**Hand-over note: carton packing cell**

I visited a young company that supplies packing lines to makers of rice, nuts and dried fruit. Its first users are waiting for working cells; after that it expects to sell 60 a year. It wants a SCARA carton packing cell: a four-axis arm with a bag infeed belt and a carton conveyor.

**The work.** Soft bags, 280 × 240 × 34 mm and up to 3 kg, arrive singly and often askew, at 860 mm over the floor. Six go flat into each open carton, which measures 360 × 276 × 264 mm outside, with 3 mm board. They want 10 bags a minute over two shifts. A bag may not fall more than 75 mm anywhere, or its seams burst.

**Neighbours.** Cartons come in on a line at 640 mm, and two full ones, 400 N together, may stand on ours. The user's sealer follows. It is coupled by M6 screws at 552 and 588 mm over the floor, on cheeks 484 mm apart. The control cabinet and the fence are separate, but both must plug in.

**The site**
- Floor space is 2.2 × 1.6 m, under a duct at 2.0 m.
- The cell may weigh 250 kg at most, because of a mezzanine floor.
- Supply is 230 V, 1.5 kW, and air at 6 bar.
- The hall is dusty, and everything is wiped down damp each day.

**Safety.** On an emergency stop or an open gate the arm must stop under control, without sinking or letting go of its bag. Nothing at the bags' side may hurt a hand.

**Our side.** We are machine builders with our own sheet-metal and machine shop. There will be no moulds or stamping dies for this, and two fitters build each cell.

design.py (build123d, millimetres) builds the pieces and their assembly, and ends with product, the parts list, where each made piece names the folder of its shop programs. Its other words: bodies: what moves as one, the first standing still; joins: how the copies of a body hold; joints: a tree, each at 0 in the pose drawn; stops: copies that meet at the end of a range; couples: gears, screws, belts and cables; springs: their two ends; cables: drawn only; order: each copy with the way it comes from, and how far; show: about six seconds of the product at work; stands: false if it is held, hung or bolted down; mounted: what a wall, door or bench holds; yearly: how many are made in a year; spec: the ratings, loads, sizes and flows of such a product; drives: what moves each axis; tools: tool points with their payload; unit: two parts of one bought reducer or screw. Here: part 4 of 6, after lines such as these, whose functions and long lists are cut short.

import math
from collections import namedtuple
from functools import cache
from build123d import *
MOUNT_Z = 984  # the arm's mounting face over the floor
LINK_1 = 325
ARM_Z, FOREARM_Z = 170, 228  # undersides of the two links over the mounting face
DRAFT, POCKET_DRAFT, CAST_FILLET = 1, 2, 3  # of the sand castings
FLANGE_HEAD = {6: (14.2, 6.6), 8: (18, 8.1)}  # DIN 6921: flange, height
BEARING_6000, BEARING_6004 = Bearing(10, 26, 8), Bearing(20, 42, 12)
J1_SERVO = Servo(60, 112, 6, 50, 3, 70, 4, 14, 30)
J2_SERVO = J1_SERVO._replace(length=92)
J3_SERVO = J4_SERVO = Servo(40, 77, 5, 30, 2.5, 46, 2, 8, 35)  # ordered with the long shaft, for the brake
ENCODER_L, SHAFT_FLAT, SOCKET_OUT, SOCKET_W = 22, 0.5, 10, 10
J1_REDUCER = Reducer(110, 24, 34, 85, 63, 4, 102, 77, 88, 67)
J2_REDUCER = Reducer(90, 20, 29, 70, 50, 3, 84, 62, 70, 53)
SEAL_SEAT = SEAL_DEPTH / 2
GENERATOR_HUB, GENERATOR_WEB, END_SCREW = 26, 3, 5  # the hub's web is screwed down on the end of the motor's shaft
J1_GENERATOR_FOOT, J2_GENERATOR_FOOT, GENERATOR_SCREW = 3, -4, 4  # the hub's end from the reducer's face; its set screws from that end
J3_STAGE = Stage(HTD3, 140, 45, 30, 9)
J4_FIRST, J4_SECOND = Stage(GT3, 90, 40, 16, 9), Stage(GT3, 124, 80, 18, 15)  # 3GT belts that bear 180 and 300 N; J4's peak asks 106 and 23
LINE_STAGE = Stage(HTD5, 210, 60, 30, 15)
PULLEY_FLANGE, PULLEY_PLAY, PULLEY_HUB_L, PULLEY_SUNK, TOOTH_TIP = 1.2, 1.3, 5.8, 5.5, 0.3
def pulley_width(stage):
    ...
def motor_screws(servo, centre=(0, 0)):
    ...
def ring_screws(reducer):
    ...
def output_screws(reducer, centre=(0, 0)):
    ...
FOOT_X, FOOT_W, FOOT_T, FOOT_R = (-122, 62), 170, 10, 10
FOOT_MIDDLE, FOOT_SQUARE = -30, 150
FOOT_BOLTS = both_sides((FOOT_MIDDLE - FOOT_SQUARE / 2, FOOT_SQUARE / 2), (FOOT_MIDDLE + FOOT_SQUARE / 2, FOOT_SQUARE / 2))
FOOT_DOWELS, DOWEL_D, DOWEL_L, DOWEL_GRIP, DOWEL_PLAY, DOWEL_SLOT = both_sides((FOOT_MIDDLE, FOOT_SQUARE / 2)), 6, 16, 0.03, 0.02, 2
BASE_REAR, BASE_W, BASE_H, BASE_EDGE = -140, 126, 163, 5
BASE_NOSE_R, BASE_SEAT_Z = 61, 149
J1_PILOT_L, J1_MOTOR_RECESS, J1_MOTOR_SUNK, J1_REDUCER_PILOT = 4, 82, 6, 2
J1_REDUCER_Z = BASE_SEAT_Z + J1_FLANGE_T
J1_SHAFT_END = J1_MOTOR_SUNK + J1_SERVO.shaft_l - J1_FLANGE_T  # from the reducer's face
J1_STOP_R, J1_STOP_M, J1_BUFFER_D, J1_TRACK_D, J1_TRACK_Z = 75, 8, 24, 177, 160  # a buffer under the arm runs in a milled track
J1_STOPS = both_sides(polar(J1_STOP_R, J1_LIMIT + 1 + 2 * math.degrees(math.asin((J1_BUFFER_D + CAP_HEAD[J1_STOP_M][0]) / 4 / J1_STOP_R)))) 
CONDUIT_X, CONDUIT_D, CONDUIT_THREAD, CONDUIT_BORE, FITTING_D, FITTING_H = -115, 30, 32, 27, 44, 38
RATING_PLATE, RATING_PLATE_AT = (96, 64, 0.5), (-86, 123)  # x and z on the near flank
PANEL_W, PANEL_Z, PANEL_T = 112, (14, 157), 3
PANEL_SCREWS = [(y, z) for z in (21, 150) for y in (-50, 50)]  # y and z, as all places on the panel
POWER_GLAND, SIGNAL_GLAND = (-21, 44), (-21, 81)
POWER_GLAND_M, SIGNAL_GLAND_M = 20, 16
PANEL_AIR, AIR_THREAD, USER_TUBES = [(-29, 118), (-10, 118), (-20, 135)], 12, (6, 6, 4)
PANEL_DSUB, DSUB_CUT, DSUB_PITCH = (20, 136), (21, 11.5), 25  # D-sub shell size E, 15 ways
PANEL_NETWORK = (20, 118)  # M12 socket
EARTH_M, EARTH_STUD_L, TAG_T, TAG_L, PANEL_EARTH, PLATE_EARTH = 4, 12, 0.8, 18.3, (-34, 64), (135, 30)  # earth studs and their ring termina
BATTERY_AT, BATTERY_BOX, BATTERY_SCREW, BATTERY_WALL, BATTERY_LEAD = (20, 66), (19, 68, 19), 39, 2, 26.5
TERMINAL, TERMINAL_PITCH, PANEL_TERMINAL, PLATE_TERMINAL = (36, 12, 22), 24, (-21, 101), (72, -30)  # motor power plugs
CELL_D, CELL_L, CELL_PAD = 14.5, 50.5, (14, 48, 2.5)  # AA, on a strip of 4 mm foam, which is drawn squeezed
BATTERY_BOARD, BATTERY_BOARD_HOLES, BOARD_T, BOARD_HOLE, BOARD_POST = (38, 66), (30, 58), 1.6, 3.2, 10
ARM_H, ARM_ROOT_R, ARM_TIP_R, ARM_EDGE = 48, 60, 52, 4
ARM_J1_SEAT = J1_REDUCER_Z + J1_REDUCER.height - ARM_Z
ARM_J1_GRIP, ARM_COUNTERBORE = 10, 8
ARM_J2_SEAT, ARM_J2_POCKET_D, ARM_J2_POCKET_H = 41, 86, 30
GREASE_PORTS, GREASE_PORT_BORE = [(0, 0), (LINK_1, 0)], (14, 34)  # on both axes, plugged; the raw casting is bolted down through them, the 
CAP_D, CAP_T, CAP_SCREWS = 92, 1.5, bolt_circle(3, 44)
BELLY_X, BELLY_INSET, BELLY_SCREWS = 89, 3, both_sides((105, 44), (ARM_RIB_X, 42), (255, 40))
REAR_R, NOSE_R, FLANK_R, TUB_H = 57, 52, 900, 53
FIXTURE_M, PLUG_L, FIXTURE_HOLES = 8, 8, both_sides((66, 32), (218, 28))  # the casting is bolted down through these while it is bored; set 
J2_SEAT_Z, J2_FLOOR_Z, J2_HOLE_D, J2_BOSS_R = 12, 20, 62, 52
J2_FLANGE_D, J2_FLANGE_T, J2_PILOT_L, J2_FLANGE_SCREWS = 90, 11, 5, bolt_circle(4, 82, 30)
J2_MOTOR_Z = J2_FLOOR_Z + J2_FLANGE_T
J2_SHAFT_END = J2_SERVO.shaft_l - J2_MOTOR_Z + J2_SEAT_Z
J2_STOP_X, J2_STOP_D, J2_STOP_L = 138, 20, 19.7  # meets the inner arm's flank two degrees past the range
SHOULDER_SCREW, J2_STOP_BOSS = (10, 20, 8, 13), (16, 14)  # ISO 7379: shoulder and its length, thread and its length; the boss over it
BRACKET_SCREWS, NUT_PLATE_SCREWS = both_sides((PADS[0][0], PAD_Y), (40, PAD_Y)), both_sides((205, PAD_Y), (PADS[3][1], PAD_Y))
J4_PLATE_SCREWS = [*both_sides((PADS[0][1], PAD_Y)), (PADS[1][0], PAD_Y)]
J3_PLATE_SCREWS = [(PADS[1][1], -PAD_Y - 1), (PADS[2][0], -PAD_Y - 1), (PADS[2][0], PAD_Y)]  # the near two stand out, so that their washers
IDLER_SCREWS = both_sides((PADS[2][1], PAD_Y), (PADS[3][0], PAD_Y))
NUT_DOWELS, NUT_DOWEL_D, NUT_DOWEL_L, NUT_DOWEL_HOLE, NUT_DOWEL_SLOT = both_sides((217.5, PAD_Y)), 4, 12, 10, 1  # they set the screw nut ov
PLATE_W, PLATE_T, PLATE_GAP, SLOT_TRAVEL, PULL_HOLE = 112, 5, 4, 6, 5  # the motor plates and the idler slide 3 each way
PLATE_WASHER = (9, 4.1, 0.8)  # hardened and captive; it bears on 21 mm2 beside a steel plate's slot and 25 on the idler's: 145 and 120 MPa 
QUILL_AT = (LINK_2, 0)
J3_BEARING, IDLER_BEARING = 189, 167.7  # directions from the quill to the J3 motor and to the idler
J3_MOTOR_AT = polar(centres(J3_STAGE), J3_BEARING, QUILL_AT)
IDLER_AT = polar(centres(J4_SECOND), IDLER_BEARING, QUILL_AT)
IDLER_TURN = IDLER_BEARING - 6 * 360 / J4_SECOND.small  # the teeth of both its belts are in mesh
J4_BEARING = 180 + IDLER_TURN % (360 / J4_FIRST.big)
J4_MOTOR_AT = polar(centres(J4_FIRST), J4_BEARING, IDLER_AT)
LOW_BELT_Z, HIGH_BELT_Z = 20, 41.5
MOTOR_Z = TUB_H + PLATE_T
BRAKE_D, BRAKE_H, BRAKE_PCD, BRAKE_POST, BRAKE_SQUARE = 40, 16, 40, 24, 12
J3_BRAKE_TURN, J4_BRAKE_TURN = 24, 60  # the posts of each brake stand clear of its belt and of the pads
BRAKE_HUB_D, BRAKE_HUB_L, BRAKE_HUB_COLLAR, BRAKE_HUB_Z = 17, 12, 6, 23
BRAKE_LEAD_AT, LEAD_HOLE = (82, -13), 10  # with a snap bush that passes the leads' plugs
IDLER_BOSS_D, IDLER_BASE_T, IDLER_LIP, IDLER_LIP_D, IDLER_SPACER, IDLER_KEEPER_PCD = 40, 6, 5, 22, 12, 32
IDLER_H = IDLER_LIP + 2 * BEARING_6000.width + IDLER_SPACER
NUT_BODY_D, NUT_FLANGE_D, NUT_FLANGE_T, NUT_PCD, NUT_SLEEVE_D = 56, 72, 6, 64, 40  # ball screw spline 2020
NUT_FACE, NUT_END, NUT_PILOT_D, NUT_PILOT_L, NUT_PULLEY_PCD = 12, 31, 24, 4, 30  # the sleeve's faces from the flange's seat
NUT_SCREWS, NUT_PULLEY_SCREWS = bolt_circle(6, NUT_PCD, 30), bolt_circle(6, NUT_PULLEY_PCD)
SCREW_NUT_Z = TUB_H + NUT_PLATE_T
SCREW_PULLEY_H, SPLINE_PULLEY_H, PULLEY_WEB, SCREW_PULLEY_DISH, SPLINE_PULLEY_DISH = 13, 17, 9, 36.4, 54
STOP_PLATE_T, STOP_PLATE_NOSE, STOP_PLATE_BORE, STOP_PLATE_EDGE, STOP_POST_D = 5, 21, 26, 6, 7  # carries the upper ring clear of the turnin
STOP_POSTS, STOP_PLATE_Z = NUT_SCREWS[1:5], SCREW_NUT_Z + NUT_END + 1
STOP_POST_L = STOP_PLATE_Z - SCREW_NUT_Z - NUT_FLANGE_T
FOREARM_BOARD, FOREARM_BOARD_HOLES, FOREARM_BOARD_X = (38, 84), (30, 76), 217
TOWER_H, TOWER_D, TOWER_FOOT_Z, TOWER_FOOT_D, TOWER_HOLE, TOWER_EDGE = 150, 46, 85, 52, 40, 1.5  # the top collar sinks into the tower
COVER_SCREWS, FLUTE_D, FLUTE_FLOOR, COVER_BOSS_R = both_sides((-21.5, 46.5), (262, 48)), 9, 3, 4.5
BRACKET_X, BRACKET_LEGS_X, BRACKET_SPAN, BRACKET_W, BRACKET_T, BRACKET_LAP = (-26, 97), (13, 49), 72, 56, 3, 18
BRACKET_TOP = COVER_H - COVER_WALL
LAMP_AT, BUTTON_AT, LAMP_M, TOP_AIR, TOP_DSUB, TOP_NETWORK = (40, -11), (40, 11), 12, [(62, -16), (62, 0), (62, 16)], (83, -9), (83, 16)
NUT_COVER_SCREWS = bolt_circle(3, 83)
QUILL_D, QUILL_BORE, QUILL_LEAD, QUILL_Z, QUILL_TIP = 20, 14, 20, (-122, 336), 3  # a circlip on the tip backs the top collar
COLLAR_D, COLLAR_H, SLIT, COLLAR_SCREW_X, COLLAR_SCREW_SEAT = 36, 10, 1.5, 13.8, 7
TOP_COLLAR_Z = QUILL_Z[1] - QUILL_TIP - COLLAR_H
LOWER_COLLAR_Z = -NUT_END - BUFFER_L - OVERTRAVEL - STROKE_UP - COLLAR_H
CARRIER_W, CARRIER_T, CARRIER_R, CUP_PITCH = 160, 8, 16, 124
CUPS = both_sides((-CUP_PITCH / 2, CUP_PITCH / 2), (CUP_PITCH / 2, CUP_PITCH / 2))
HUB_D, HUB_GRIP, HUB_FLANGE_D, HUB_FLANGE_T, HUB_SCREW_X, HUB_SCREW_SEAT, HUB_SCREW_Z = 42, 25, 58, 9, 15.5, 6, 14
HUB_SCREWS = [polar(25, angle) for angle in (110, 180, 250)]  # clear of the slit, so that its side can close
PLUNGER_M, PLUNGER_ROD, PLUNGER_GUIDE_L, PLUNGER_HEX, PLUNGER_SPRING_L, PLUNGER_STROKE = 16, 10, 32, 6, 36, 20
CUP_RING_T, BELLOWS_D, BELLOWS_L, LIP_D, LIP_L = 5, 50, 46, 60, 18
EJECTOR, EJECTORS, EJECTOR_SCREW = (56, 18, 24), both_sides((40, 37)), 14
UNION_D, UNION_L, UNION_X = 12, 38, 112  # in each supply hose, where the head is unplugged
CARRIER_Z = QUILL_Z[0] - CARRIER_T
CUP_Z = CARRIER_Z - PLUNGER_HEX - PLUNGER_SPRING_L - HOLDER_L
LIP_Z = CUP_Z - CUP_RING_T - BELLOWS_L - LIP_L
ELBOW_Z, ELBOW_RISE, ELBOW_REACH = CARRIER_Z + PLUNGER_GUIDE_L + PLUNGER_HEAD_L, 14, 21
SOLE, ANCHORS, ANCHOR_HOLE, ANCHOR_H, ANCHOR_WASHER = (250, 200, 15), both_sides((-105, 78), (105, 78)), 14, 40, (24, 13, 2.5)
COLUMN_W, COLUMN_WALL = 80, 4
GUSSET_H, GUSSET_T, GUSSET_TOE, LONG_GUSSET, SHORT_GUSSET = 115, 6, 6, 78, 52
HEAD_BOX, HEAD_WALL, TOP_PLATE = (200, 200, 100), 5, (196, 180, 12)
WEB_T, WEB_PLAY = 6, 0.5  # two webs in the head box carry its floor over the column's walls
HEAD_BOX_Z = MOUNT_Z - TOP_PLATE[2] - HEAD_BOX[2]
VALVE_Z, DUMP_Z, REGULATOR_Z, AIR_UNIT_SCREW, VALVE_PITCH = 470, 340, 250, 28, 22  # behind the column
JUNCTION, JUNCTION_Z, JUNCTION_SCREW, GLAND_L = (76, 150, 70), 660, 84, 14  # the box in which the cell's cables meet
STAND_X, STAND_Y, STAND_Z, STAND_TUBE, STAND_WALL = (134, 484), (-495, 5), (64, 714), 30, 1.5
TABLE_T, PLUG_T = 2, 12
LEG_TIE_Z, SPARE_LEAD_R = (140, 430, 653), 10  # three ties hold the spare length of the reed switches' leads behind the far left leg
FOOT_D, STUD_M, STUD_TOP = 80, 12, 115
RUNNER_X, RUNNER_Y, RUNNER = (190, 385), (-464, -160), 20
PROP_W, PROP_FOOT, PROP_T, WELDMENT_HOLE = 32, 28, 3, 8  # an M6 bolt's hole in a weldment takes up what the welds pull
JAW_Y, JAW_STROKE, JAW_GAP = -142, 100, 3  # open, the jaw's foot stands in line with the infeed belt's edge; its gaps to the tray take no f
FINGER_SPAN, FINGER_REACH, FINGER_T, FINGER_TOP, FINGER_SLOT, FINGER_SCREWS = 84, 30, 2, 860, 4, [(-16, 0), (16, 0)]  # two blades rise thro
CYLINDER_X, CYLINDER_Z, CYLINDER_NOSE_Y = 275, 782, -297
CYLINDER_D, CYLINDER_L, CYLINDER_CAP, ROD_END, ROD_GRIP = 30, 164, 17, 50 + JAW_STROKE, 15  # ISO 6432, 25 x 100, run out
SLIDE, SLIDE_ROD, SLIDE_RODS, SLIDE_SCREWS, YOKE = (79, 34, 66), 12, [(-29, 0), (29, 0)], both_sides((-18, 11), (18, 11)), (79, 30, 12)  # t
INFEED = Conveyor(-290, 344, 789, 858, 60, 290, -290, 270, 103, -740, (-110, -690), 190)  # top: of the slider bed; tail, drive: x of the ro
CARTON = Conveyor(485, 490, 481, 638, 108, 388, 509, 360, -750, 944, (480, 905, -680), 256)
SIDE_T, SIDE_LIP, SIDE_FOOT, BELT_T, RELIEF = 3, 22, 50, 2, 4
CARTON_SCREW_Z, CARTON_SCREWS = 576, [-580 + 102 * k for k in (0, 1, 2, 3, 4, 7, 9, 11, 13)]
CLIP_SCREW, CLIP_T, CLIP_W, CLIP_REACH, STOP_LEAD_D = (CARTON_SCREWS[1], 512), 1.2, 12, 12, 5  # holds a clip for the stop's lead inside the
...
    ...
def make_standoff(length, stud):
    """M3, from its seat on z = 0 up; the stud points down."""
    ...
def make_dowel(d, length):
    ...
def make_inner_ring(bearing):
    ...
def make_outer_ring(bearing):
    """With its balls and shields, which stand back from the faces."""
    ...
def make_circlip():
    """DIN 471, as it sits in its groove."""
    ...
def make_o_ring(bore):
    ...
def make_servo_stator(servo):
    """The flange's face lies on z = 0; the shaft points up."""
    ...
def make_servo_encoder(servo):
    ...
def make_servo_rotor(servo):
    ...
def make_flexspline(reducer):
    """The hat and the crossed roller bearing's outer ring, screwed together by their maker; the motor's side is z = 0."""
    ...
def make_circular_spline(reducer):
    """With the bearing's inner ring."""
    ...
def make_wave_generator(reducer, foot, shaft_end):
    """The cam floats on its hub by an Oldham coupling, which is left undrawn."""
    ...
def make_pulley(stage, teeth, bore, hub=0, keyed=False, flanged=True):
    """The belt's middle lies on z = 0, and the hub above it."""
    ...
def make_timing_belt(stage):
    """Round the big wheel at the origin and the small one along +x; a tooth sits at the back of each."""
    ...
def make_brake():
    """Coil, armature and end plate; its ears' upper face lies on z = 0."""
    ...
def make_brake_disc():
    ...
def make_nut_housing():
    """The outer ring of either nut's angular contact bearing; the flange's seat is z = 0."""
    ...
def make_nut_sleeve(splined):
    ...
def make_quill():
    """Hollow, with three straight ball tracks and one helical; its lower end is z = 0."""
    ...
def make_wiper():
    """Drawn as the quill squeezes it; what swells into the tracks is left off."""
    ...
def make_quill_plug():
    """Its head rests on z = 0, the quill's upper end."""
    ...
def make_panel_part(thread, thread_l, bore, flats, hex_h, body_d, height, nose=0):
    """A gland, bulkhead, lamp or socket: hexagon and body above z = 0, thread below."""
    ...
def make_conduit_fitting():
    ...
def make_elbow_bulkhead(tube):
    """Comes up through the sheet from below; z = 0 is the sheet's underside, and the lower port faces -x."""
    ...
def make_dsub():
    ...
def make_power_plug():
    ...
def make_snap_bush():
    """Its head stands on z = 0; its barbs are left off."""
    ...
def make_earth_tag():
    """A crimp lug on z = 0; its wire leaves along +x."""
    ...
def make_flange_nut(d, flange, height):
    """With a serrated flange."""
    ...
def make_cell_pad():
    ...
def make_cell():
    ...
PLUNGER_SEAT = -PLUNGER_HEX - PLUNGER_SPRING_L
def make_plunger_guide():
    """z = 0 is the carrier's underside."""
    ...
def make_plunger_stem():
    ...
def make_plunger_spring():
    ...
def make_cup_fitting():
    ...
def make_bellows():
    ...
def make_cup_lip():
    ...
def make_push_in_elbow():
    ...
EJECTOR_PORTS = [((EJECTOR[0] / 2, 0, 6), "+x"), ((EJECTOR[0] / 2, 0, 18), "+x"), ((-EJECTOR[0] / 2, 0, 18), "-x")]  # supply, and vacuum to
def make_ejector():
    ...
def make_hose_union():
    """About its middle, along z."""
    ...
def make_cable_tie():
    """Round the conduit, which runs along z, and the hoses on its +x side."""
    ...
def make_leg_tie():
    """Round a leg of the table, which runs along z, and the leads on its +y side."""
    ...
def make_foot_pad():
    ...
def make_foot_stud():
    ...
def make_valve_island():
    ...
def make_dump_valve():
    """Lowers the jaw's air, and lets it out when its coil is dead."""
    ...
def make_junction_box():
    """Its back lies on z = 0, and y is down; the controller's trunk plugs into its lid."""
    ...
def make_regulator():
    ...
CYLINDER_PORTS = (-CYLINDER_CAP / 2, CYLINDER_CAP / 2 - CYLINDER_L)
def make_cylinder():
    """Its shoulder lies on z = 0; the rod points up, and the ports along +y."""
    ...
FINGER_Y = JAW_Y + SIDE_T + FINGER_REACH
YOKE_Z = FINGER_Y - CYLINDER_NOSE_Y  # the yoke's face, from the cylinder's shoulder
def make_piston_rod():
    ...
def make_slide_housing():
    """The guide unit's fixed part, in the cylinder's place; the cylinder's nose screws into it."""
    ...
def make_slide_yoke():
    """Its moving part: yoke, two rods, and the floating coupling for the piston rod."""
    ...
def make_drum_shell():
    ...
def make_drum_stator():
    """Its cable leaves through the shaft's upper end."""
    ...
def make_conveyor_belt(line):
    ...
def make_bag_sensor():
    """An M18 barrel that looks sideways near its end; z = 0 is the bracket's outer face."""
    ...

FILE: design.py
def make_carton():
    with BuildPart() as carton:
        block(about(BOX[0]), about(BOX[1]), (0, BOX[2]))
        block(about(BOX[0] - 2 * BOX_WALL), about(BOX[1] - 2 * BOX_WALL), (BOX_WALL, BOX[2]), Mode.SUBTRACT)
        with BuildSketch(Plane.XZ):  # an end flap, folded down
            Polygon((-BOX[0] / 2, BOX[2]), (-BOX[0] / 2 - BOX_WALL, BOX[2]), (-BOX[0] / 2 - 12, BOX[2] - BOX[1] / 2), (-BOX[0] / 2 - 9, BOX[2] - BOX[1] / 2), (-BOX[0] / 2, BOX[2] - 10), align=None)
        extrude(amount=BOX[1] / 2, both=True)
    return carton.part


# ================================================================ where the units sit
def spot(frame, x=0, y=0, z=0):
    return [round(v, 3) for v in (frame * Pos(x, y, z)).position]


def way(frame, x=0, y=0, z=0):
    return [round(v, 4) for v in ((frame * Pos(x, y, z)).position - frame.position).normalized()]


def at(places, piece):
    return [place * piece for place in places]


def on(frame, points, z=0, turn=Pos()):
    return [frame * Pos(x, y, z) * turn for x, y in points]


def on_side(y, points, way):
    """Places on an upright face of the cell, given as x and z, that look along way."""
    return [Pos(x, y, z) * FACING[way] for x, z in points]


def on_both_sides(line, points, proud=0):
    return [place for y, way in zip(edges_y(line, -proud), ("-y", "+y")) for place in on_side(y, points, way)]


def behind_sides(line, points, depth):
    """Places for the nuts of the screws that go through both sides."""
    return [place * OVER for place in on_both_sides(line, points, -depth)]


def set_screws(frame, z, shaft, length):
    """One bears on the shaft's flat, the other a quarter turn on."""
    return [frame * Pos(shaft / 2 - SHAFT_FLAT + length, 0, z) * FACING["+x"], frame * Pos(0, shaft / 2 + length, z) * FACING["+y"]]


def hub_screws(frame, stage, shaft, length=5):
    return set_screws(frame, (pulley_width(stage) + PULLEY_HUB_L) / 2, shaft, length)


UP, DOWN, RIGHT, LEFT, FAR, NEAR = [0, 0, 1], [0, 0, -1], [1, 0, 0], [-1, 0, 0], [0, 1, 0], [0, -1, 0]
FLOOR, HALF_TURN = Pos(), Rot(0, 0, 180)
PEDESTAL = Pos(FOOT_MIDDLE, 0, 0)
CELL = PANEL * Pos(BATTERY_AT[0], BATTERY_AT[1] - BATTERY_BOX[1] / 2 + BATTERY_WALL + 0.3 + CELL_L / 2)
FLANK = BASE * Pos(0, -BASE_W / 2, 0) * Rot(90 - DRAFT, 0, 0)
J1_STOP = ARM * Pos(J1_STOP_R, 0, 0) * OVER
J1_MOTOR = BASE * Pos(0, 0, BASE_SEAT_Z + J1_MOTOR_SUNK) * HALF_TURN
J1_GEAR = BASE * Pos(0, 0, J1_REDUCER_Z)
J1_OUTPUT = ARM * Pos(0, 0, J1_REDUCER_Z - ARM_Z)
J2_MOTOR = FOREARM * Pos(0, 0, J2_MOTOR_Z) * OVER
J2_GEAR = FOREARM * Pos(0, 0, J2_SEAT_Z) * OVER
J2_OUTPUT = ARM * Pos(LINK_1, 0, ARM_J2_SEAT + J2_REDUCER.height) * OVER
J3_MOTOR = FOREARM * Pos(*J3_MOTOR_AT, MOTOR_Z) * HALF_TURN * OVER
J3_SHAFT = FOREARM * Pos(*J3_MOTOR_AT, 0) * Rot(0, 0, J3_BEARING)
J4_MOTOR = FOREARM * Pos(*J4_MOTOR_AT, MOTOR_Z) * Rot(0, 0, -90) * OVER
J4_SHAFT = FOREARM * Pos(*J4_MOTOR_AT, 0) * Rot(0, 0, J4_BEARING)
IDLER = FOREARM * Pos(*IDLER_AT, 0) * Rot(0, 0, IDLER_TURN)
IDLER_BEARINGS = [IDLER * Pos(0, 0, z) for z in (TUB_H + IDLER_LIP, TUB_H + IDLER_H - BEARING_6000.width)]
BRAKES = [FOREARM * Pos(*place, TUB_H - BRAKE_POST) * Rot(0, 0, turn) for place, turn in ((J3_MOTOR_AT, J3_BRAKE_TURN), (J4_MOTOR_AT, J4_BRAKE_TURN))]
PLATE_SEATS = on(FOREARM, J3_PLATE_SCREWS + J4_PLATE_SCREWS, MOTOR_Z) + on(FOREARM, IDLER_SCREWS, TUB_H + IDLER_BASE_T)
QUILL_AXIS = FOREARM * Pos(*QUILL_AT)
SCREW_NUT = QUILL_AXIS * Pos(0, 0, SCREW_NUT_Z) * Rot(0, 0, J3_BEARING - 180)
SPLINE_NUT = QUILL_AXIS * Rot(0, 0, IDLER_BEARING - 180)
STOP_PLATE = QUILL_AXIS * Pos(0, 0, STOP_PLATE_Z)
COLLARS = [HEAD * Pos(0, 0, z) for z in (LOWER_COLLAR_Z, TOP_COLLAR_Z)]
HUB = HEAD * Pos(0, 0, QUILL_Z[0]) * HALF_TURN
ELBOWS = [HEAD * Pos(x, y, ELBOW_Z) * Rot(0, 0, math.copysign(90, y) if x < 0 else 0) for x, y in CUPS]
EJECTOR_PLACES = on(HEAD, EJECTORS, QUILL_Z[0])
UNIONS = on(HEAD, [(UNION_X, y) for _, y in EJECTORS], QUILL_Z[0] + EJECTOR_PORTS[0][0][2], FACING["-x"])
ARCH = [("frame", (CONDUIT_X, 0, MOUNT_Z + BASE_H + 16), UP), ("frame", (CONDUIT_X, 0, MOUNT_Z + BASE_H + FITTING_H + 4), UP), ("frame", (-124, -2, 1268), (-0.1, -0.04, 1)),
        ("frame", (-113, -50, 1500), (0.28, -0.45, 1)), ("inner arm", (-14, -150, 1618), (0.72, -0.7, 0.2)), ("forearm", (72, -255, 1563), (0.45, -0.55, -0.75)),
        ("forearm", spot(FOREARM, 0, 0, BRACKET_TOP + FITTING_H + 4), DOWN), ("forearm", spot(FOREARM, 0, 0, BRACKET_TOP + 16), DOWN)]  # the conduit's way: body, place and heading
TIES = [(body, Location(Plane(place, x_dir=Vector(*heading).cross(Vector(*hoses)).cross(Vector(*heading)), z_dir=heading)))
        for (body, place, heading), hoses in zip(ARCH[2:6], ((-0.6, 1, 0), (-1, -0.2, 0), (-0.4, -0.4, -1), (-0.7, -0.7, 0)))]  # the hoses wind slowly round the conduit
SERVICE_LOOP = [(body, Location(Plane(place, x_dir=Vector(*heading).cross(Vector(*UP)), z_dir=heading))) for body, place, heading in (
    ("forearm", (92, -352, 1432), (0.1, -0.75, -1)), ("forearm", (146, -440, 1295), (0.8, -0.4, -0.8)), ("forearm", (268, -455, 1235), (1, 0.2, -0.1)), ("forearm", (406, -372, 1229), (0.8, 0.9, 0)),
    ("forearm", (506, -190, 1218), (0.4, 1, -0.1)), ("quill", (536, -60, 1160), (0, 0.1, -1)))]  # the head's hoses and leads hang free from the last tie: body, place and heading
LEG_TIES = [Pos(*STAND_LEGS[1], z) for z in LEG_TIE_Z]
CYLINDER = Pos(CYLINDER_X, CYLINDER_NOSE_Y, CYLINDER_Z) * FACING["+y"]
THROTTLES = [CYLINDER * Pos(0, CYLINDER_D / 2, z) * FACING["+y"] * Rot(0, 0, -135) for z in CYLINDER_PORTS]
GEARBOX = Pos(GEAR_X, MOTOR_Y, GEAR_Z)
UPRIGHT_PLATE = Rot(90, 0, 0)  # a flat piece stood up with its x along the line, its thickness toward -y
GUSSETS = [PEDESTAL * Rot(0, 0, a) * Pos(COLUMN_W / 2, GUSSET_T / 2, SOLE[2]) * UPRIGHT_PLATE for a in (0, 90, 180, 270)]


def line_wheel(x, y, z):
    """Looks along +y, with its x on the line from the carton roller to the gearbox."""
    return Location(Plane((x, y, z), x_dir=(math.cos(math.radians(LINE_SLOPE)), 0, math.sin(math.radians(LINE_SLOPE))), z_dir=(0, 1, 0)))


GEAR_PULLEY, ROLLER_PULLEY = line_wheel(GEAR_X, LINE_BELT_Y, GEAR_Z), line_wheel(CARTON.drive, LINE_BELT_Y, axle_z(CARTON))
ROLLERS = [(INFEED, INFEED.tail), (CARTON, CARTON.tail), (CARTON, CARTON.drive)]
ROLLER_ENDS = [line_wheel(x, y, axle_z(line)) * (OVER if far else Pos()) for line, x in ROLLERS for far, y in enumerate(roller_ends(line))]
TAKE_UPS = [Pos(line.tail, y, axle_z(line)) * FACING["+y"] * (Pos() if ahead(line) > 0 else HALF_TURN) * Pos(0, 0, -TAKE_UP[2] / 2) for line in (INFEED, CARTON) for y in edges_y(line, TAKE_UP_Y)]
LEG_TOPS = [Pos(x, y, line.low - LEG_CAP[2]) * (HALF_TURN if y > line.y else Pos()) for line in (INFEED, CARTON) for x, y in legs_of(line)]
FEET = STAND_LEGS + legs_of(INFEED) + legs_of(CARTON)
POST_PLACES = [(x, y) for y in edges_y(CARTON, -POST[1] / 2) for x in POSTS_X]
VALVES, DUMP_VALVE, REGULATOR, JUNCTION_BOX = on_side(COLUMN_W / 2, [(FOOT_MIDDLE, z) for z in (VALVE_Z, DUMP_Z, REGULATOR_Z, JUNCTION_Z)], "+y")
STOP_STATIONS = [place * FACING["+y"] * Pos(0, -STOP_RISE, STOP_BRACKET_T) for place in (
    Pos(STOP_SCREWS[0][0] + STOP_PITCH / 2, edges_y(CARTON)[1], CARTON_SCREW_Z), Pos(INFEED.legs[1], edges_y(INFEED)[0], INFEED_STOP_Z - STOP_RISE) * HALF_TURN)]
NIP_GUARDS = {line: [Pos(x, line.roller_y, axle_z(line)) * turn for x, turn in zip(sorted((line.tail, line.drive)), (Pos(), HALF_TURN))] for line in NIPS}
NIP_STUDS = [place for line in NIPS for place in on(FLOOR, nip_studs(line), line.top, OVER)]
CLIP = on_side(edges_y(CARTON, SIDE_T)[0], [CLIP_SCREW], "+y")[0]
EYE = Pos(EYE_AT[0], edges_y(CARTON)[1], EYE_AT[1]) * FACING["+y"]
EARTHS = [(PANEL * Pos(*PANEL_EARTH, PANEL_T), PANEL_T), (FOREARM * Pos(*PLATE_EARTH, MOTOR_Z) * HALF_TURN, PLATE_T),  # each terminal's seat, and the sheet under it
          (Pos(EARTH_X[INFEED], edges_y(INFEED, EARTH_Y)[1], INFEED.low) * Rot(0, 0, 90) * OVER, SIDE_T), (Pos(EARTH_X[CARTON], edges_y(CARTON, EARTH_Y)[0], CARTON.low) * Rot(0, 0, -90) * OVER, SIDE_T)]
GUIDE_FACES = [Pos(0, y, 0) * FACING[way] for y, way in zip(about(BOX[1] + BOX_PLAY, BOX_Y), ("-y", "+y"))]  # z points away from the carton


def on_guides(xs, zs, out):
    """Places behind the two guide faces."""
    return [Pos(x, 0, z) * face * Pos(0, 0, out) for face in GUIDE_FACES for z in zs for x in xs]


BACKINGS = on_guides([RAIL_X], RAILS_Z, GUIDE[1])


if __name__ == "__main__":
    assembly = Compound(children=[
        PEDESTAL * make_sole_plate(),  # Sole plate-1
        PEDESTAL * Pos(0, 0, SOLE[2]) * make_column(),  # Column-1
        *at(GUSSETS[::2], make_long_gusset()),  # Long gusset
        *at(GUSSETS[1::2], make_short_gusset()),  # Short gusset
        PEDESTAL * Pos(-HEAD_BOX[0] / 2, 0, HEAD_BOX_Z + HEAD_BOX[2] / 2) * FACING["+x"] * make_head_box(),  # Head box-1
        *at([PEDESTAL * Pos(x - WEB_T / 2, 0, HEAD_BOX_Z + (HEAD_BOX[2] - WEB_PLAY) / 2) * FACING["+x"] for x in about(COLUMN_W - COLUMN_WALL)], make_head_web()),  # Head web
        PEDESTAL * Pos(0, 0, MOUNT_Z - TOP_PLATE[2]) * make_top_plate(),  # Top plate-1
        *at(on(PEDESTAL, ANCHORS), make_stud(12, ANCHOR_H)),  # Floor anchor
        *at(on(PEDESTAL, ANCHORS, SOLE[2]), sleeve(*ANCHOR_WASHER)),  # Anchor washer
        *at(on(PEDESTAL, ANCHORS, SOLE[2] + ANCHOR_WASHER[2]), make_nut(12)),  # Anchor nut
        VALVES * make_valve_island(),  # Valve island-1
        DUMP_VALVE * make_dump_valve(),  # Dump valve-1
        REGULATOR * make_regulator(),  # Regulator-1
        JUNCTION_BOX * make_junction_box(),  # Junction box-1
        *at(on_side(COLUMN_W / 2 + 4, moved(COLUMN_SCREWS, (FOOT_MIDDLE, 0)), "+y"), make_cap_screw(4, 10)),  # Column screw

        BASE * make_base(),  # Base-1
        FLANK * Pos(*RATING_PLATE_AT) * make_rating_plate(),  # Rating plate-1
        *at(on(BASE, FOOT_DOWELS, -DOWEL_L / 2), make_dowel(DOWEL_D, DOWEL_L)),  # Foot dowel
        *at(on(BASE, FOOT_BOLTS, FOOT_T), make_cap_screw(8, 20)),  # Foot screw
        *at([*on(BASE, J1_STOPS, J1_TRACK_Z), J1_STOP], make_cap_screw(J1_STOP_M, 16)),  # Stop screw
        J1_STOP * make_j1_stop(),  # J1 stop-1
        *at([BASE * Pos(CONDUIT_X, 0, BASE_H), FOREARM * Pos(0, 0, BRACKET_TOP)], make_conduit_fitting()),  # Conduit fitting
        PANEL * make_rear_panel(),  # Rear panel-1
        *at(on(PANEL, PANEL_SCREWS, 0, OVER), make_button_screw(4, 10)),  # Panel screw
        PANEL * Pos(*POWER_GLAND) * OVER * make_panel_part(POWER_GLAND_M, 9, 12.2, 24, 5, 26, 30, 8),  # Power gland-1
        PANEL * Pos(*POWER_GLAND, PANEL_T) * make_nut(POWER_GLAND_M, 24, 4),  # Power gland nut-1
        PANEL * Pos(*SIGNAL_GLAND) * OVER * make_panel_part(SIGNAL_GLAND_M, 8, 9.2, 19, 5, 21, 26, 7),  # Signal gland-1
        PANEL * Pos(*SIGNAL_GLAND, PANEL_T) * make_nut(SIGNAL_GLAND_M, 19, 4),  # Signal gland nut-1
        *at(on(PANEL, PANEL_AIR[:2], 0, OVER), make_panel_part(AIR_THREAD, 12, USER_TUBES[0] + 0.1, 14, 5, 11, 11)),  # Air bulkhead
        PANEL * Pos(*PANEL_AIR[2]) * OVER * make_panel_part(AIR_THREAD, 12, USER_TUBES[2] + 0.1, 14, 5, 9, 11),  # Small bulkhead-1
        *at([PANEL * Pos(*PANEL_NETWORK) * OVER, FOREARM * Pos(*TOP_NETWORK, BRACKET_TOP)], make_panel_part(AIR_THREAD, 12, 0, 14, 3, 12, 12)),  # Network socket
        *at([*on(PANEL, [*PANEL_AIR, PANEL_NETWORK], PANEL_T), *on(FOREARM, TOP_AIR, BRACKET_TOP), *on(FOREARM, [LAMP_AT, BUTTON_AT, TOP_NETWORK], BRACKET_TOP - BRACKET_T, OVER)], make_nut(AIR_THREAD, 14, 4)),  # Panel nut
        *at([PANEL * Pos(*PANEL_DSUB) * OVER, FOREARM * Pos(*TOP_DSUB, BRACKET_TOP) * Rot(0, 0, 90)], make_dsub()),  # User socket
        *at([*on(PANEL, dsub_holes(PANEL_DSUB), -1, OVER), *on(FOREARM, dsub_holes(TOP_DSUB, True), BRACKET_TOP + 1)], make_cap_screw(2.5, 4)),  # Socket screw
        *at([PANEL * Pos(*PANEL_TERMINAL, PANEL_T), FOREARM * Pos(*PLATE_TERMINAL, MOTOR_Z)], make_power_plug()),  # Power plug
        *at(on(PANEL, PANEL_TERMINAL_SCREWS, 0, OVER), make_button_screw(3, 10)),  # Base plug screw
        *at([seat * Pos(0, 0, -sheet) for seat, sheet in EARTHS], make_stud(EARTH_M, EARTH_STUD_L)),  # Earth stud
        *at([seat for seat, _ in EARTHS], make_earth_tag()),  # Earth tag
        *at([seat * Pos(0, 0, TAG_T) for seat, _ in EARTHS], make_flange_nut(EARTH_M, 10, 4.6)),  # Earth nut
        PANEL * Pos(*BATTERY_AT) * OVER * make_battery_cover(),  # Battery cover-1
        CELL * Pos(0, -CELL_L / 2, BATTERY_WALL + CELL_D / 2 - BATTERY_BOX[2]) * FACING["+y"] * make_cell(),  # Battery-1
        CELL * OVER * make_cell_pad(),  # Battery pad-1
        *at([PANEL * Pos(BATTERY_AT[0], BATTERY_AT[1] + BATTERY_LEAD, PANEL_T), FOREARM * Pos(*BRAKE_LEAD_AT, MOTOR_Z)], make_snap_bush()),  # Snap bush
        *at(on(PANEL, BATTERY_SCREWS, -3, OVER), make_button_screw(3, 6)),  # Battery screw
        *at([*on(PANEL, BATTERY_BOARD_POSTS, PANEL_T), *on(FOREARM, FOREARM_BOARD_POSTS, SCREW_NUT_Z)], make_standoff(BOARD_POST, 4)),  # Board post
        PANEL * Pos(*BATTERY_AT, PANEL_T + BOARD_POST) * make_battery_board(),  # Battery board-1
        *at([*on(PANEL, BATTERY_BOARD_POSTS, PANEL_T + BOARD_POST + BOARD_T), *on(FOREARM, FOREARM_BOARD_POSTS, SCREW_NUT_Z + BOARD_POST + BOARD_T)], make_button_screw(3, 6)),  # Board screw

        BASE * Pos(0, 0, BASE_SEAT_Z) * make_j1_flange(),  # J1 flange-1
        J1_MOTOR * make_servo_stator(J1_SERVO),  # J1 stator-1
        J1_MOTOR * make_servo_encoder(J1_SERVO),  # J1 encoder-1
        J1_MOTOR * make_servo_rotor(J1_SERVO),  # J1 rotor-1
        *at([place for motor in (J1_MOTOR, J2_MOTOR) for place in on(motor, motor_screws(J1_SERVO), -J1_SERVO.ear, OVER)], make_cap_screw(4, 12)),  # Large motor screw
        *at([motor * Pos(0, 0, SEAL_SEAT) for motor in (J1_MOTOR, J2_MOTOR)], make_o_ring(J1_SERVO.spigot)),  # Motor seal
        J1_GEAR * HALF_TURN * make_wave_generator(J1_REDUCER, J1_GENERATOR_FOOT, J1_SHAFT_END),  # J1 wave generator-1
        *at(set_screws(J1_GEAR * HALF_TURN, J1_GENERATOR_FOOT + GENERATOR_SCREW, J1_SERVO.shaft, 6) + set_screws(J2_GEAR, J2_GENERATOR_FOOT + GENERATOR_SCREW, J2_SERVO.shaft, 6), make_set_screw(4, 6)),  # Generator screw
        *at([J1_GEAR * Pos(0, 0, J1_SHAFT_END + GENERATOR_WEB), J2_GEAR * Pos(0, 0, J2_SHAFT_END + GENERATOR_WEB)], make_cap_screw(END_SCREW, 12)),  # Shaft end screw
        J1_GEAR * make_flexspline(J1_REDUCER),  # J1 flexspline-1
        J1_OUTPUT * make_circular_spline(J1_REDUCER),  # J1 circular spline-1
        J1_GEAR * Pos(0, 0, SEAL_SEAT) * make_o_ring(J1_REDUCER.ring_seal),  # J1 flange seal-1
        J1_OUTPUT * Pos(0, 0, J1_REDUCER.height - SEAL_SEAT) * make_o_ring(J1_REDUCER.output_seal),  # J1 output seal-1
        *at(on(J1_GEAR, ring_screws(J1_REDUCER), J1_REDUCER.ring), make_cap_screw(4, 50)),  # J1 ring screw

        ARM * make_inner_arm(),  # Inner arm-1
        *at(on(ARM, output_screws(J1_REDUCER), ARM_J1_SEAT + ARM_J1_GRIP), make_cap_screw(4, 16)),  # J1 output screw
        *at(on(ARM, output_screws(J2_REDUCER, (LINK_1, 0)), ARM_J2_POCKET_H, OVER), make_cap_screw(3, 16)),  # J2 output screw
        *at(on(ARM, GREASE_PORTS[:1], ARM_H - CAP_T) + on(ARM, GREASE_PORTS[1:], ARM_J2_SEAT - PLUG_L, OVER), make_set_screw(FIXTURE_M, PLUG_L)),  # Grease plug
        ARM * Pos(0, 0, ARM_H - CAP_T) * make_arm_cap(),  # Arm cap-1
        *at(on(ARM, CAP_SCREWS, ARM_H), make_button_screw(3, 6)),  # Cap screw
        ARM * Pos(0, 0, -CAP_T) * make_belly_plate(),  # Belly plate-1
        *at(on(ARM, BELLY_SCREWS, -CAP_T, OVER), make_button_screw(4, 8)),  # Belly screw

        J2_OUTPUT * make_circular_spline(J2_REDUCER),  # J2 circular spline-1
        J2_OUTPUT * Pos(0, 0, J2_REDUCER.height - SEAL_SEAT) * make_o_ring(J2_REDUCER.output_seal),  # J2 output seal-1
        J2_GEAR * make_flexspline(J2_REDUCER),  # J2 flexspline-1
        J2_GEAR * Pos(0, 0, SEAL_SEAT) * make_o_ring(J2_REDUCER.ring_seal),  # J2 flange seal-1
        J2_GEAR * make_wave_generator(J2_REDUCER, J2_GENERATOR_FOOT, J2_SHAFT_END),  # J2 wave generator-1
        FOREARM * Pos(0, 0, J2_FLOOR_Z) * make_j2_flange(),  # J2 flange-1
        J2_MOTOR * make_servo_stator(J2_SERVO),  # J2 stator-1
        J2_MOTOR * make_servo_encoder(J2_SERVO),  # J2 encoder-1
        J2_MOTOR * make_servo_rotor(J2_SERVO),  # J2 rotor-1
        *at(on(J2_GEAR, ring_screws(J2_REDUCER), J2_REDUCER.ring), make_cap_screw(3, 25)),  # J2 ring screw
        FOREARM * Pos(0, 0, J2_FLOOR_Z - SEAL_SEAT) * make_o_ring(J2_HOLE_D),  # J2 pilot seal-1
        *at(on(FOREARM, J2_FLANGE_SCREWS, J2_MOTOR_Z), make_cap_screw(4, 16)),  # J2 flange screw

        FOREARM * make_chassis(),  # Forearm chassis-1
        *at(on(FOREARM, FIXTURE_HOLES, 0, OVER), make_set_screw(FIXTURE_M, PLUG_L)),  # Fixture plug
        FOREARM * Pos(J2_STOP_X, 0, -SHOULDER_SCREW[1]) * make_j2_stop(),  # J2 stop-1
        FOREARM * Pos(J2_STOP_X, 0) * OVER * make_shoulder_screw(),  # J2 stop screw-1
        FOREARM * Pos(0, 0, TUB_H) * make_j3_plate(),  # J3 motor plate-1
        FOREARM * Pos(0, 0, TUB_H) * make_j4_plate(),  # J4 motor plate-1
        *at(PLATE_SEATS, sleeve(*PLATE_WASHER)),  # Plate washer
        *at([seat * Pos(0, 0, PLATE_WASHER[2]) for seat in PLATE_SEATS], make_cap_screw(4, 16)),  # Plate screw
        *at(on(FOREARM, PLATE_TERMINAL_SCREWS, TUB_H, OVER), make_button_screw(3, 12)),  # Forearm plug screw
        J3_MOTOR * make_servo_stator(J3_SERVO),  # J3 stator-1
        J3_MOTOR * make_servo_encoder(J3_SERVO),  # J3 encoder-1
        J3_SHAFT * Pos(0, 0, MOTOR_Z) * OVER * make_servo_rotor(J3_SERVO),  # J3 rotor-1
        J4_MOTOR * make_servo_stator(J4_SERVO),  # J4 stator-1
        J4_MOTOR * make_servo_encoder(J4_SERVO),  # J4 encoder-1
        J4_SHAFT * Pos(0, 0, MOTOR_Z) * OVER * make_servo_rotor(J4_SERVO),  # J4 rotor-1
        *at(on(FOREARM, motor_screws(J3_SERVO, J3_MOTOR_AT) + motor_screws(J4_SERVO, J4_MOTOR_AT), MOTOR_Z + J4_SERVO.ear), make_cap_screw(4, 10)),  # Small motor screw

        J3_SHAFT * Pos(0, 0, HIGH_BELT_Z) * make_pulley(J3_STAGE, J3_STAGE.small, J3_SERVO.shaft, 18),  # J3 motor pulley-1
        J4_SHAFT * Pos(0, 0, HIGH_BELT_Z) * make_pulley(J4_FIRST, J4_FIRST.small, J4_SERVO.shaft, 18),  # J4 motor pulley-1
        IDLER * Pos(0, 0, HIGH_BELT_Z) * make_pulley(J4_FIRST, J4_FIRST.big, BEARING_6000.bore, 20, flanged=False),  # Idler wheel-1
        IDLER * Pos(0, 0, LOW_BELT_Z) * make_pulley(J4_SECOND, J4_SECOND.small, BEARING_6000.bore, 20),  # Idler pinion-1
        *at(hub_screws(J3_SHAFT * Pos(0, 0, HIGH_BELT_Z), J3_STAGE, J3_SERVO.shaft) + hub_screws(J4_SHAFT * Pos(0, 0, HIGH_BELT_Z), J4_FIRST, J4_SERVO.shaft)
            + hub_screws(IDLER * Pos(0, 0, HIGH_BELT_Z), J4_FIRST, BEARING_6000.bore) + hub_screws(IDLER * Pos(0, 0, LOW_BELT_Z), J4_SECOND, BEARING_6000.bore)
            + hub_screws(GEAR_PULLEY, LINE_STAGE, GEAR_SHAFT)[1:] + [set_screws(shaft, BRAKE_HUB_Z + BRAKE_HUB_L - BRAKE_HUB_COLLAR / 2, J3_SERVO.shaft, 5)[0] for shaft in (J3_SHAFT, J4_SHAFT)], make_set_screw(4, 5)),  # Pulley screw
        *at([shaft * Pos(0, 0, BRAKE_HUB_Z) for shaft in (J3_SHAFT, J4_SHAFT)], make_brake_hub()),  # Brake hub
        *at(BRAKES, make_brake()),  # Brake
        *at([shaft * Pos(0, 0, TUB_H - BRAKE_POST) for shaft in (J3_SHAFT, J4_SHAFT)], make_brake_disc()),  # Brake disc
        *at([place for brake in BRAKES for place in on(brake, brake_screws(), BRAKE_POST, OVER)], make_standoff(BRAKE_POST, 4.5)),  # Brake post
        *at([place for brake in BRAKES for place in on(brake, brake_screws(), -BRAKE_H, OVER)], make_cap_screw(3, 20)),  # Brake screw
        FOREARM * Pos(0, 0, TUB_H) * make_idler_bracket(),  # Idler bracket-1
        IDLER * make_idler_shaft(),  # Idler shaft-1
        *at(IDLER_BEARINGS, make_inner_ring(BEARING_6000)),  # Idler inner ring
        *at(IDLER_BEARINGS, make_outer_ring(BEARING_6000)),  # Idler outer ring
        IDLER_BEARINGS[0] * Pos(0, 0, BEARING_6000.width) * make_inner_spacer(),  # Inner spacer-1
        IDLER_BEARINGS[0] * Pos(0, 0, BEARING_6000.width) * make_outer_spacer(),  # Outer spacer-1
        IDLER * Pos(0, 0, TUB_H + IDLER_H) * make_insert_nut(),  # Idler nut-1
        *at(on(FOREARM, IDLER_KEEPERS, TUB_H + IDLER_H), make_button_screw(4, 8)),  # Keeper screw
        QUILL_AXIS * Pos(0, 0, HIGH_BELT_Z) * Rot(0, 0, J3_BEARING) * make_timing_belt(J3_STAGE),  # J3 belt-1
        FOREARM * Pos(*IDLER_AT, HIGH_BELT_Z) * Rot(0, 0, J4_BEARING) * make_timing_belt(J4_FIRST),  # J4 first belt-1
        QUILL_AXIS * Pos(0, 0, LOW_BELT_Z) * Rot(0, 0, IDLER_BEARING) * make_timing_belt(J4_SECOND),  # J4 second belt-1
        *at(on(FOREARM, NUT_DOWELS, TUB_H - NUT_DOWEL_L / 2), make_dowel(NUT_DOWEL_D, NUT_DOWEL_L)),  # Nut dowel
        FOREARM * Pos(0, 0, TUB_H) * make_nut_plate(),  # Nut plate-1
        *at(on(FOREARM, NUT_PLATE_SCREWS, SCREW_NUT_Z), make_cap_screw(4, 16)),  # Nut plate screw
        *at([QUILL_AXIS * Pos(0, 0, SCREW_NUT_Z), QUILL_AXIS * OVER], make_nut_housing()),  # Nut housing
        *at(on(QUILL_AXIS, NUT_SCREWS[::5], SCREW_NUT_Z + NUT_FLANGE_T) + on(QUILL_AXIS, NUT_SCREWS, -NUT_FLANGE_T, OVER), make_cap_screw(4, 12)),  # Housing screw
        SCREW_NUT * make_nut_sleeve(False),  # Screw nut-1
        SPLINE_NUT * OVER * make_nut_sleeve(True),  # Spline nut-1
        SCREW_NUT * Pos(0, 0, -NUT_FACE) * OVER * make_screw_pulley(),  # Screw pulley-1
        SPLINE_NUT * Pos(0, 0, NUT_FACE) * make_spline_pulley(),  # Spline pulley-1
        *at(on(SCREW_NUT, NUT_PULLEY_SCREWS, -NUT_FACE - PULLEY_WEB, OVER) + on(SPLINE_NUT, NUT_PULLEY_SCREWS, NUT_FACE + PULLEY_WEB), make_cap_screw(3, 16)),  # Nut pulley screw
        *at(on(STOP_PLATE, STOP_POSTS, -STOP_POST_L), sleeve(STOP_POST_D, 4.3, STOP_POST_L)),  # Stop post
        STOP_PLATE * make_stop_plate(),  # Stop plate-1
        *at(on(STOP_PLATE, STOP_POSTS, STOP_PLATE_T), make_cap_screw(4, 45)),  # Stop plate screw
        *at([SPLINE_NUT * OVER * Pos(0, 0, NUT_END), STOP_PLATE * Pos(0, 0, STOP_PLATE_T)], make_stop_ring()),  # Stop ring
        SPLINE_NUT * OVER * Pos(0, 0, NUT_END + NUT_PILOT_L) * make_wiper(),  # Wiper-1
        FOREARM * Pos(FOREARM_BOARD_X, 0, SCREW_NUT_Z + BOARD_POST) * make_forearm_board(),  # Forearm board-1
        *at([FOREARM * Pos(BRACKET_MIDDLE, 0) * turn for turn in (Pos(), HALF_TURN)], make_bracket_leg()),  # Bracket leg
        FOREARM * Pos(0, 0, BRACKET_TOP - BRACKET_T) * make_socket_plate(),  # Socket plate-1
        *at(on(FOREARM, BRACKET_SCREWS, TUB_H + BRACKET_T), make_cap_screw(4, 10)),  # Bracket screw
        FOREARM * Pos(0, 0, BRACKET_TOP - BRACKET_T) * OVER * make_nut(CONDUIT_THREAD, 38, 5),  # Conduit nut-1
        FOREARM * Pos(*LAMP_AT, BRACKET_TOP) * make_panel_part(LAMP_M, 12, 0, 14, 3, 16, 14, 4),  # Lamp-1
        FOREARM * Pos(*BUTTON_AT, BRACKET_TOP) * make_panel_part(LAMP_M, 12, 0, 14, 3, 10, 8),  # Brake button-1
        *at(on(FOREARM, TOP_AIR[:2], BRACKET_TOP - BRACKET_T), make_elbow_bulkhead(USER_TUBES[0])),  # Elbow bulkhead
        FOREARM * Pos(*TOP_AIR[2], BRACKET_TOP - BRACKET_T) * make_elbow_bulkhead(USER_TUBES[2]),  # Small elbow-1
        FOREARM * make_cover(),  # Forearm cover-1
        FOREARM * Pos(*QUILL_AT) * make_nut_cover(),  # Nut cover-1
        *at(on(FOREARM, COVER_SCREWS, TUB_H + FLUTE_FLOOR) + on(QUILL_AXIS, NUT_COVER_SCREWS, -FLUTE_FLOOR, OVER), make_cap_screw(3, 8)),  # Cover screw

        SPLINE_NUT * Pos(0, 0, QUILL_Z[0]) * make_quill(),  # Quill-1
        *at(COLLARS, make_collar()),  # Collar
        *at([collar * Pos(COLLAR_SCREW_X, -COLLAR_SCREW_SEAT, COLLAR_H / 2) * FACING["-y"] for collar in COLLARS], make_cap_screw(3, 16)),  # Collar screw
        COLLARS[1] * Pos(0, 0, COLLAR_H + 0.05) * make_circlip(),  # Quill circlip-1
        HEAD * Pos(0, 0, QUILL_Z[1]) * make_quill_plug(),  # Quill plug-1
        QUILL_AXIS * Pos(0, 0, TOWER_H) * make_quill_tube(),  # Quill tube-1
        HUB * make_hub(),  # Hub-1
        HUB * Pos(HUB_SCREW_X, -HUB_SCREW_SEAT, HUB_SCREW_Z) * FACING["-y"] * make_cap_screw(5, 16),  # Hub clamp screw-1
        *at(on(HUB, HUB_SCREWS, -CARRIER_T - HUB_FLANGE_T, OVER), make_cap_screw(4, 16)),  # Hub screw
        HEAD * Pos(0, 0, CARRIER_Z) * make_carrier(),  # Carrier-1
        *at(on(HEAD, CUPS, CARRIER_Z), make_plunger_guide()),  # Plunger guide
        *at(on(HEAD, CUPS, CARRIER_Z), make_plunger_stem()),  # Plunger stem
        *at(on(HEAD, CUPS, CARRIER_Z + PLUNGER_SEAT), make_plunger_spring()),  # Plunger spring
        *at(on(HEAD, CUPS, QUILL_Z[0]), make_nut(PLUNGER_M, 19, 6)),  # Plunger nut
        *at(on(HEAD, CUPS, CUP_Z), make_cup_fitting()),  # Cup fitting
        *at(on(HEAD, CUPS, CUP_Z - CUP_RING_T), make_bellows()),  # Bellows
        *at(on(HEAD, CUPS, LIP_Z + LIP_L), make_cup_lip()),  # Cup lip
        *at(ELBOWS, make_push_in_elbow()),  # Elbow
        *at(EJECTOR_PLACES, make_ejector()),  # Ejector
        *at(on(HEAD, EJECTOR_SCREWS, QUILL_Z[0] + EJECTOR[2]), make_cap_screw(4, 30)),  # Ejector screw
        *at(UNIONS, make_hose_union()),  # Hose union
        *at([tie for _, tie in TIES], make_cable_tie()),  # Cable tie

        *at(on(FLOOR, STAND_LEGS, STAND_Z[0]), make_stand_leg()),  # Stand leg
        *at([Pos(x, STAND_Y[0] + STAND_TUBE, z) * FACING["+y"] for x in about(STAND_W - STAND_TUBE, STAND_MIDDLE[0]) for z in STAND_RAIL_Z], make_long_rail()),  # Long rail
        *at([Pos(STAND_X[0] + STAND_TUBE, y, z) * FACING["+x"] for y in about(STAND_L - STAND_TUBE, STAND_MIDDLE[1]) for z in STAND_RAIL_Z], make_short_rail()),  # Short rail
        *at(on(FLOOR, STAND_LEGS, STAND_Z[0] - PLUG_T), make_stand_plug()),  # Stand plug
        *at(LEG_TIES, make_leg_tie()),  # Leg tie
        Pos(*STAND_MIDDLE, STAND_Z[1]) * make_table_top(),  # Table top-1
        *at([Pos(x, y, TABLE_Z) * turn for y, turn in zip(RUNNER_Y, (Pos(), HALF_TURN)) for x in RUNNER_X], make_tray_prop()),  # Tray prop
        *at(on_side(RUNNER_Y[0], [(x, RUNNER_Z) for x in RUNNER_X], "+y"), make_runner()),  # Runner
        *at([place for y, way in zip((RUNNER_Y[0] - PROP_T, RUNNER_Y[1] + PROP_T), ("-y", "+y")) for place in on_side(y, [(x, RUNNER_Z) for x in RUNNER_X], way)], make_flange_bolt(6, 16)),  # Runner bolt
        Pos(0, 0, FLOOR_Z) * make_tray(),  # Tray-1
        Pos(0, JAW_Y, FLOOR_Z) * make_jaw(),  # Jaw-1
        Pos(CYLINDER_X, FINGER_Y, CYLINDER_Z) * make_jaw_finger(),  # Jaw finger-1
        *at(on(CYLINDER, FINGER_SCREWS, YOKE_Z + FINGER_T), make_button_screw(6, 12)),  # Finger screw
        CYLINDER * make_cylinder_lug(),  # Cylinder lug-1
        CYLINDER * make_cylinder(),  # Cylinder-1
        CYLINDER * make_piston_rod(),  # Piston rod-1
        *at(THROTTLES, make_push_in_elbow()),  # Throttle
        CYLINDER * make_slide_housing(),  # Slide housing-1
        CYLINDER * make_slide_yoke(),  # Slide yoke-1
        *at(on(CYLINDER, SLIDE_SCREWS, 0, OVER), make_cap_screw(5, 16)),  # Slide screw
        CYLINDER * Pos(0, 0, ROD_END - ROD_GRIP - 5) * make_nut(10, 16, 5),  # Rod nut-1
        *at(on(FLOOR, FEET), make_foot_pad()),  # Foot pad
        *at(on(FLOOR, FEET), make_foot_stud()),  # Foot stud
        *at(on(FLOOR, STAND_LEGS, STAND_Z[0] - PLUG_T, OVER) + on(FLOOR, FEET[4:], LEG_Z, OVER), make_nut(STUD_M, 18, 6)),  # Foot nut

        *at(on(FLOOR, legs_of(INFEED), LEG_Z + PLUG_T), make_infeed_leg()),  # Infeed leg
        *at(on(FLOOR, legs_of(CARTON)[:4:2], LEG_Z + PLUG_T), make_guard_leg()),  # Guard leg
        *at(on(FLOOR, [legs_of(CARTON)[k] for k in (1, 3, 4, 5)], LEG_Z + PLUG_T), make_carton_leg()),  # Carton leg
        *at(on(FLOOR, FEET[4:], LEG_Z), make_leg_plug()),  # Leg plug
        *at(LEG_TOPS, make_leg_cap()),  # Leg cap
        *at(on_side(edges_y(INFEED, LEG)[0], [(x, INFEED.rail_z - TIE[1] / 2) for x in INFEED.legs], "+y"), make_infeed_tie()),  # Infeed tie
        *at(on_side(edges_y(CARTON, LEG)[0], [(x, CARTON.rail_z - TIE[1] / 2) for x in CARTON.legs], "+y"), make_carton_tie()),  # Carton tie
        *at([place for line in (INFEED, CARTON) for place in on(FLOOR, leg_bolts(line), line.low - LEG_CAP[2], OVER)], make_flange_bolt(6, 16)),  # Leg bolt
        *at([place for line in (INFEED, CARTON) for place in on(FLOOR, leg_bolts(line), line.low + SIDE_T)], make_weld_nut(6)),  # Leg weld nut
        Pos(0, edges_y(INFEED)[0], 0) * make_infeed_side(),  # Infeed near side-1
        Pos(0, edges_y(INFEED)[1], 0) * make_infeed_side(far=True),  # Infeed far side-1
        Pos(0, INFEED.y, 0) * make_infeed_bed(),  # Infeed bed-1
        *at(behind_sides(INFEED, INFEED_BED_HOLES, 2 * SIDE_T), make_weld_nut(8)),  # Bed weld nut
        *at(on_side(edges_y(INFEED)[0], INFEED_BED_BOLTS[:2], "-y") + on_side(edges_y(INFEED)[1], INFEED_BED_BOLTS, "+y"), make_hex_bolt(8, 16)),  # Bed bolt
        *at(on_side(edges_y(INFEED)[0] - BRIDGE_T, INFEED_BED_BOLTS[2:], "-y"), make_hex_bolt(8, 20)),  # Bridge bolt
        Pos(INFEED.drive, INFEED.y, axle_z(INFEED)) * FACING["+y"] * make_drum_shell(),  # Drum shell-1
        Pos(INFEED.drive, INFEED.y, axle_z(INFEED)) * FACING["+y"] * make_drum_stator(),  # Drum stator-1
        Pos(CARTON.drive, edges_y(CARTON, -SIDE_T)[1], axle_z(CARTON)) * FACING["+y"] * make_hex_bolt(8, 20),  # Axle bolt-1
        Pos(CARTON.drive, edges_y(CARTON, -SIDE_T)[0], axle_z(CARTON)) * FACING["-y"] * make_hex_bolt(8, 20 + AXLE_SPACER),  # Spacer bolt-1
        Pos(CARTON.drive, edges_y(CARTON, SIDE_T)[0], axle_z(CARTON)) * FACING["+y"] * make_axle_spacer(),  # Axle spacer-1
        ROLLER_ENDS[0] * Pos(0, 0, ROLLER_WALL) * make_infeed_roller(),  # Infeed roller-1
        *at([end * Pos(0, 0, ROLLER_WALL) for end in ROLLER_ENDS[2::2]], make_carton_roller()),  # Carton roller
        *at(ROLLER_ENDS[:2], make_infeed_roller_cap()),  # Infeed roller cap
        *at(ROLLER_ENDS[2:], make_carton_roller_cap()),  # Carton roller cap
        *at(ROLLER_ENDS, make_inner_ring(BEARING_6004)),  # Roller inner ring
        *at(ROLLER_ENDS, make_outer_ring(BEARING_6004)),  # Roller outer ring
        Pos(INFEED.tail, edges_y(INFEED)[0], axle_z(INFEED)) * FACING["+y"] * make_infeed_axle(),  # Infeed axle-1
        Pos(CARTON.tail, edges_y(CARTON)[0], axle_z(CARTON)) * FACING["+y"] * make_carton_axle(),  # Carton axle-1
        Pos(CARTON.drive, edges_y(CARTON, DRIVE_AXLE_INSETS[0])[0], axle_z(CARTON)) * FACING["+y"] * make_drive_axle(),  # Drive axle-1
        *at([end * Pos(0, 0, -CIRCLIP_T - 0.05 - AXLE_FLOAT * (k % 2)) for k, end in enumerate(ROLLER_ENDS)], make_circlip()),  # Circlip
        *at(TAKE_UPS, make_take_up_block()),  # Take up block
        *at([place * Pos(TAKE_UP_AHEAD, 0, TAKE_UP[2] / 2) * FACING["+x"] for place in TAKE_UPS], make_cap_screw(6, 40)),  # Take up screw
        *at([place for line in (INFEED, CARTON) for place in on_both_sides(line, take_up_bolts(line))], make_hex_bolt(6, 16)),  # Block bolt
        Pos((INFEED.tail + INFEED.drive) / 2, INFEED.roller_y, axle_z(INFEED)) * FACING["+y"] * make_conveyor_belt(INFEED),  # Infeed belt-1
        Pos(BRIDGE_X, edges_y(INFEED)[0], 0) * make_sensor_bridge(),  # Sensor bridge-1
        Pos(0, SENSOR_Y, BRIDGE_Z[1]) * make_sensor_bracket(),  # Sensor bracket-1
        *at(on(FLOOR, SENSOR_BOLTS, BRIDGE_Z[1] + SIDE_T), make_hex_bolt(6, 8)),  # Sensor bolt
        Pos(SENSOR_PLATE_X[0], SENSOR_Y, SENSOR_Z) * FACING["+x"] * make_bag_sensor(),  # Bag sensor-1
        *at([Pos(x, SENSOR_Y, SENSOR_Z) * FACING["+x"] for x in (SENSOR_PLATE_X[0] - 4, SENSOR_PLATE_X[0] + SIDE_T)] + [EYE * Pos(0, 0, z) for z in (SIDE_T, -4)], make_nut(SENSOR_M, 24, 4)),  # Sensor nut

        Pos(0, edges_y(CARTON)[0], 0) * make_tail_side(),  # Near tail side-1
        Pos(0, edges_y(CARTON)[1], 0) * make_tail_side(far=True),  # Far tail side-1
        Pos(0, edges_y(CARTON)[0], 0) * make_head_side(),  # Near head side-1
        Pos(0, edges_y(CARTON)[1], 0) * make_head_side(far=True),  # Far head side-1
        Pos(0, CARTON.y, 0) * make_carton_bed(),  # Carton bed-1
        *at(NIP_STUDS, make_stud(6, 12)),  # Nip stud
        *at(NIP_GUARDS[CARTON], make_nip_guard()),  # Nip guard
        *at(NIP_GUARDS[INFEED], make_infeed_nip_guard()),  # Infeed nip guard
        *at([stud * Pos(0, 0, NIP_GAP + GUARD_T) for stud in NIP_STUDS], make_flange_nut(6, FLANGE_HEAD[6][0], 6)),  # Nip nut
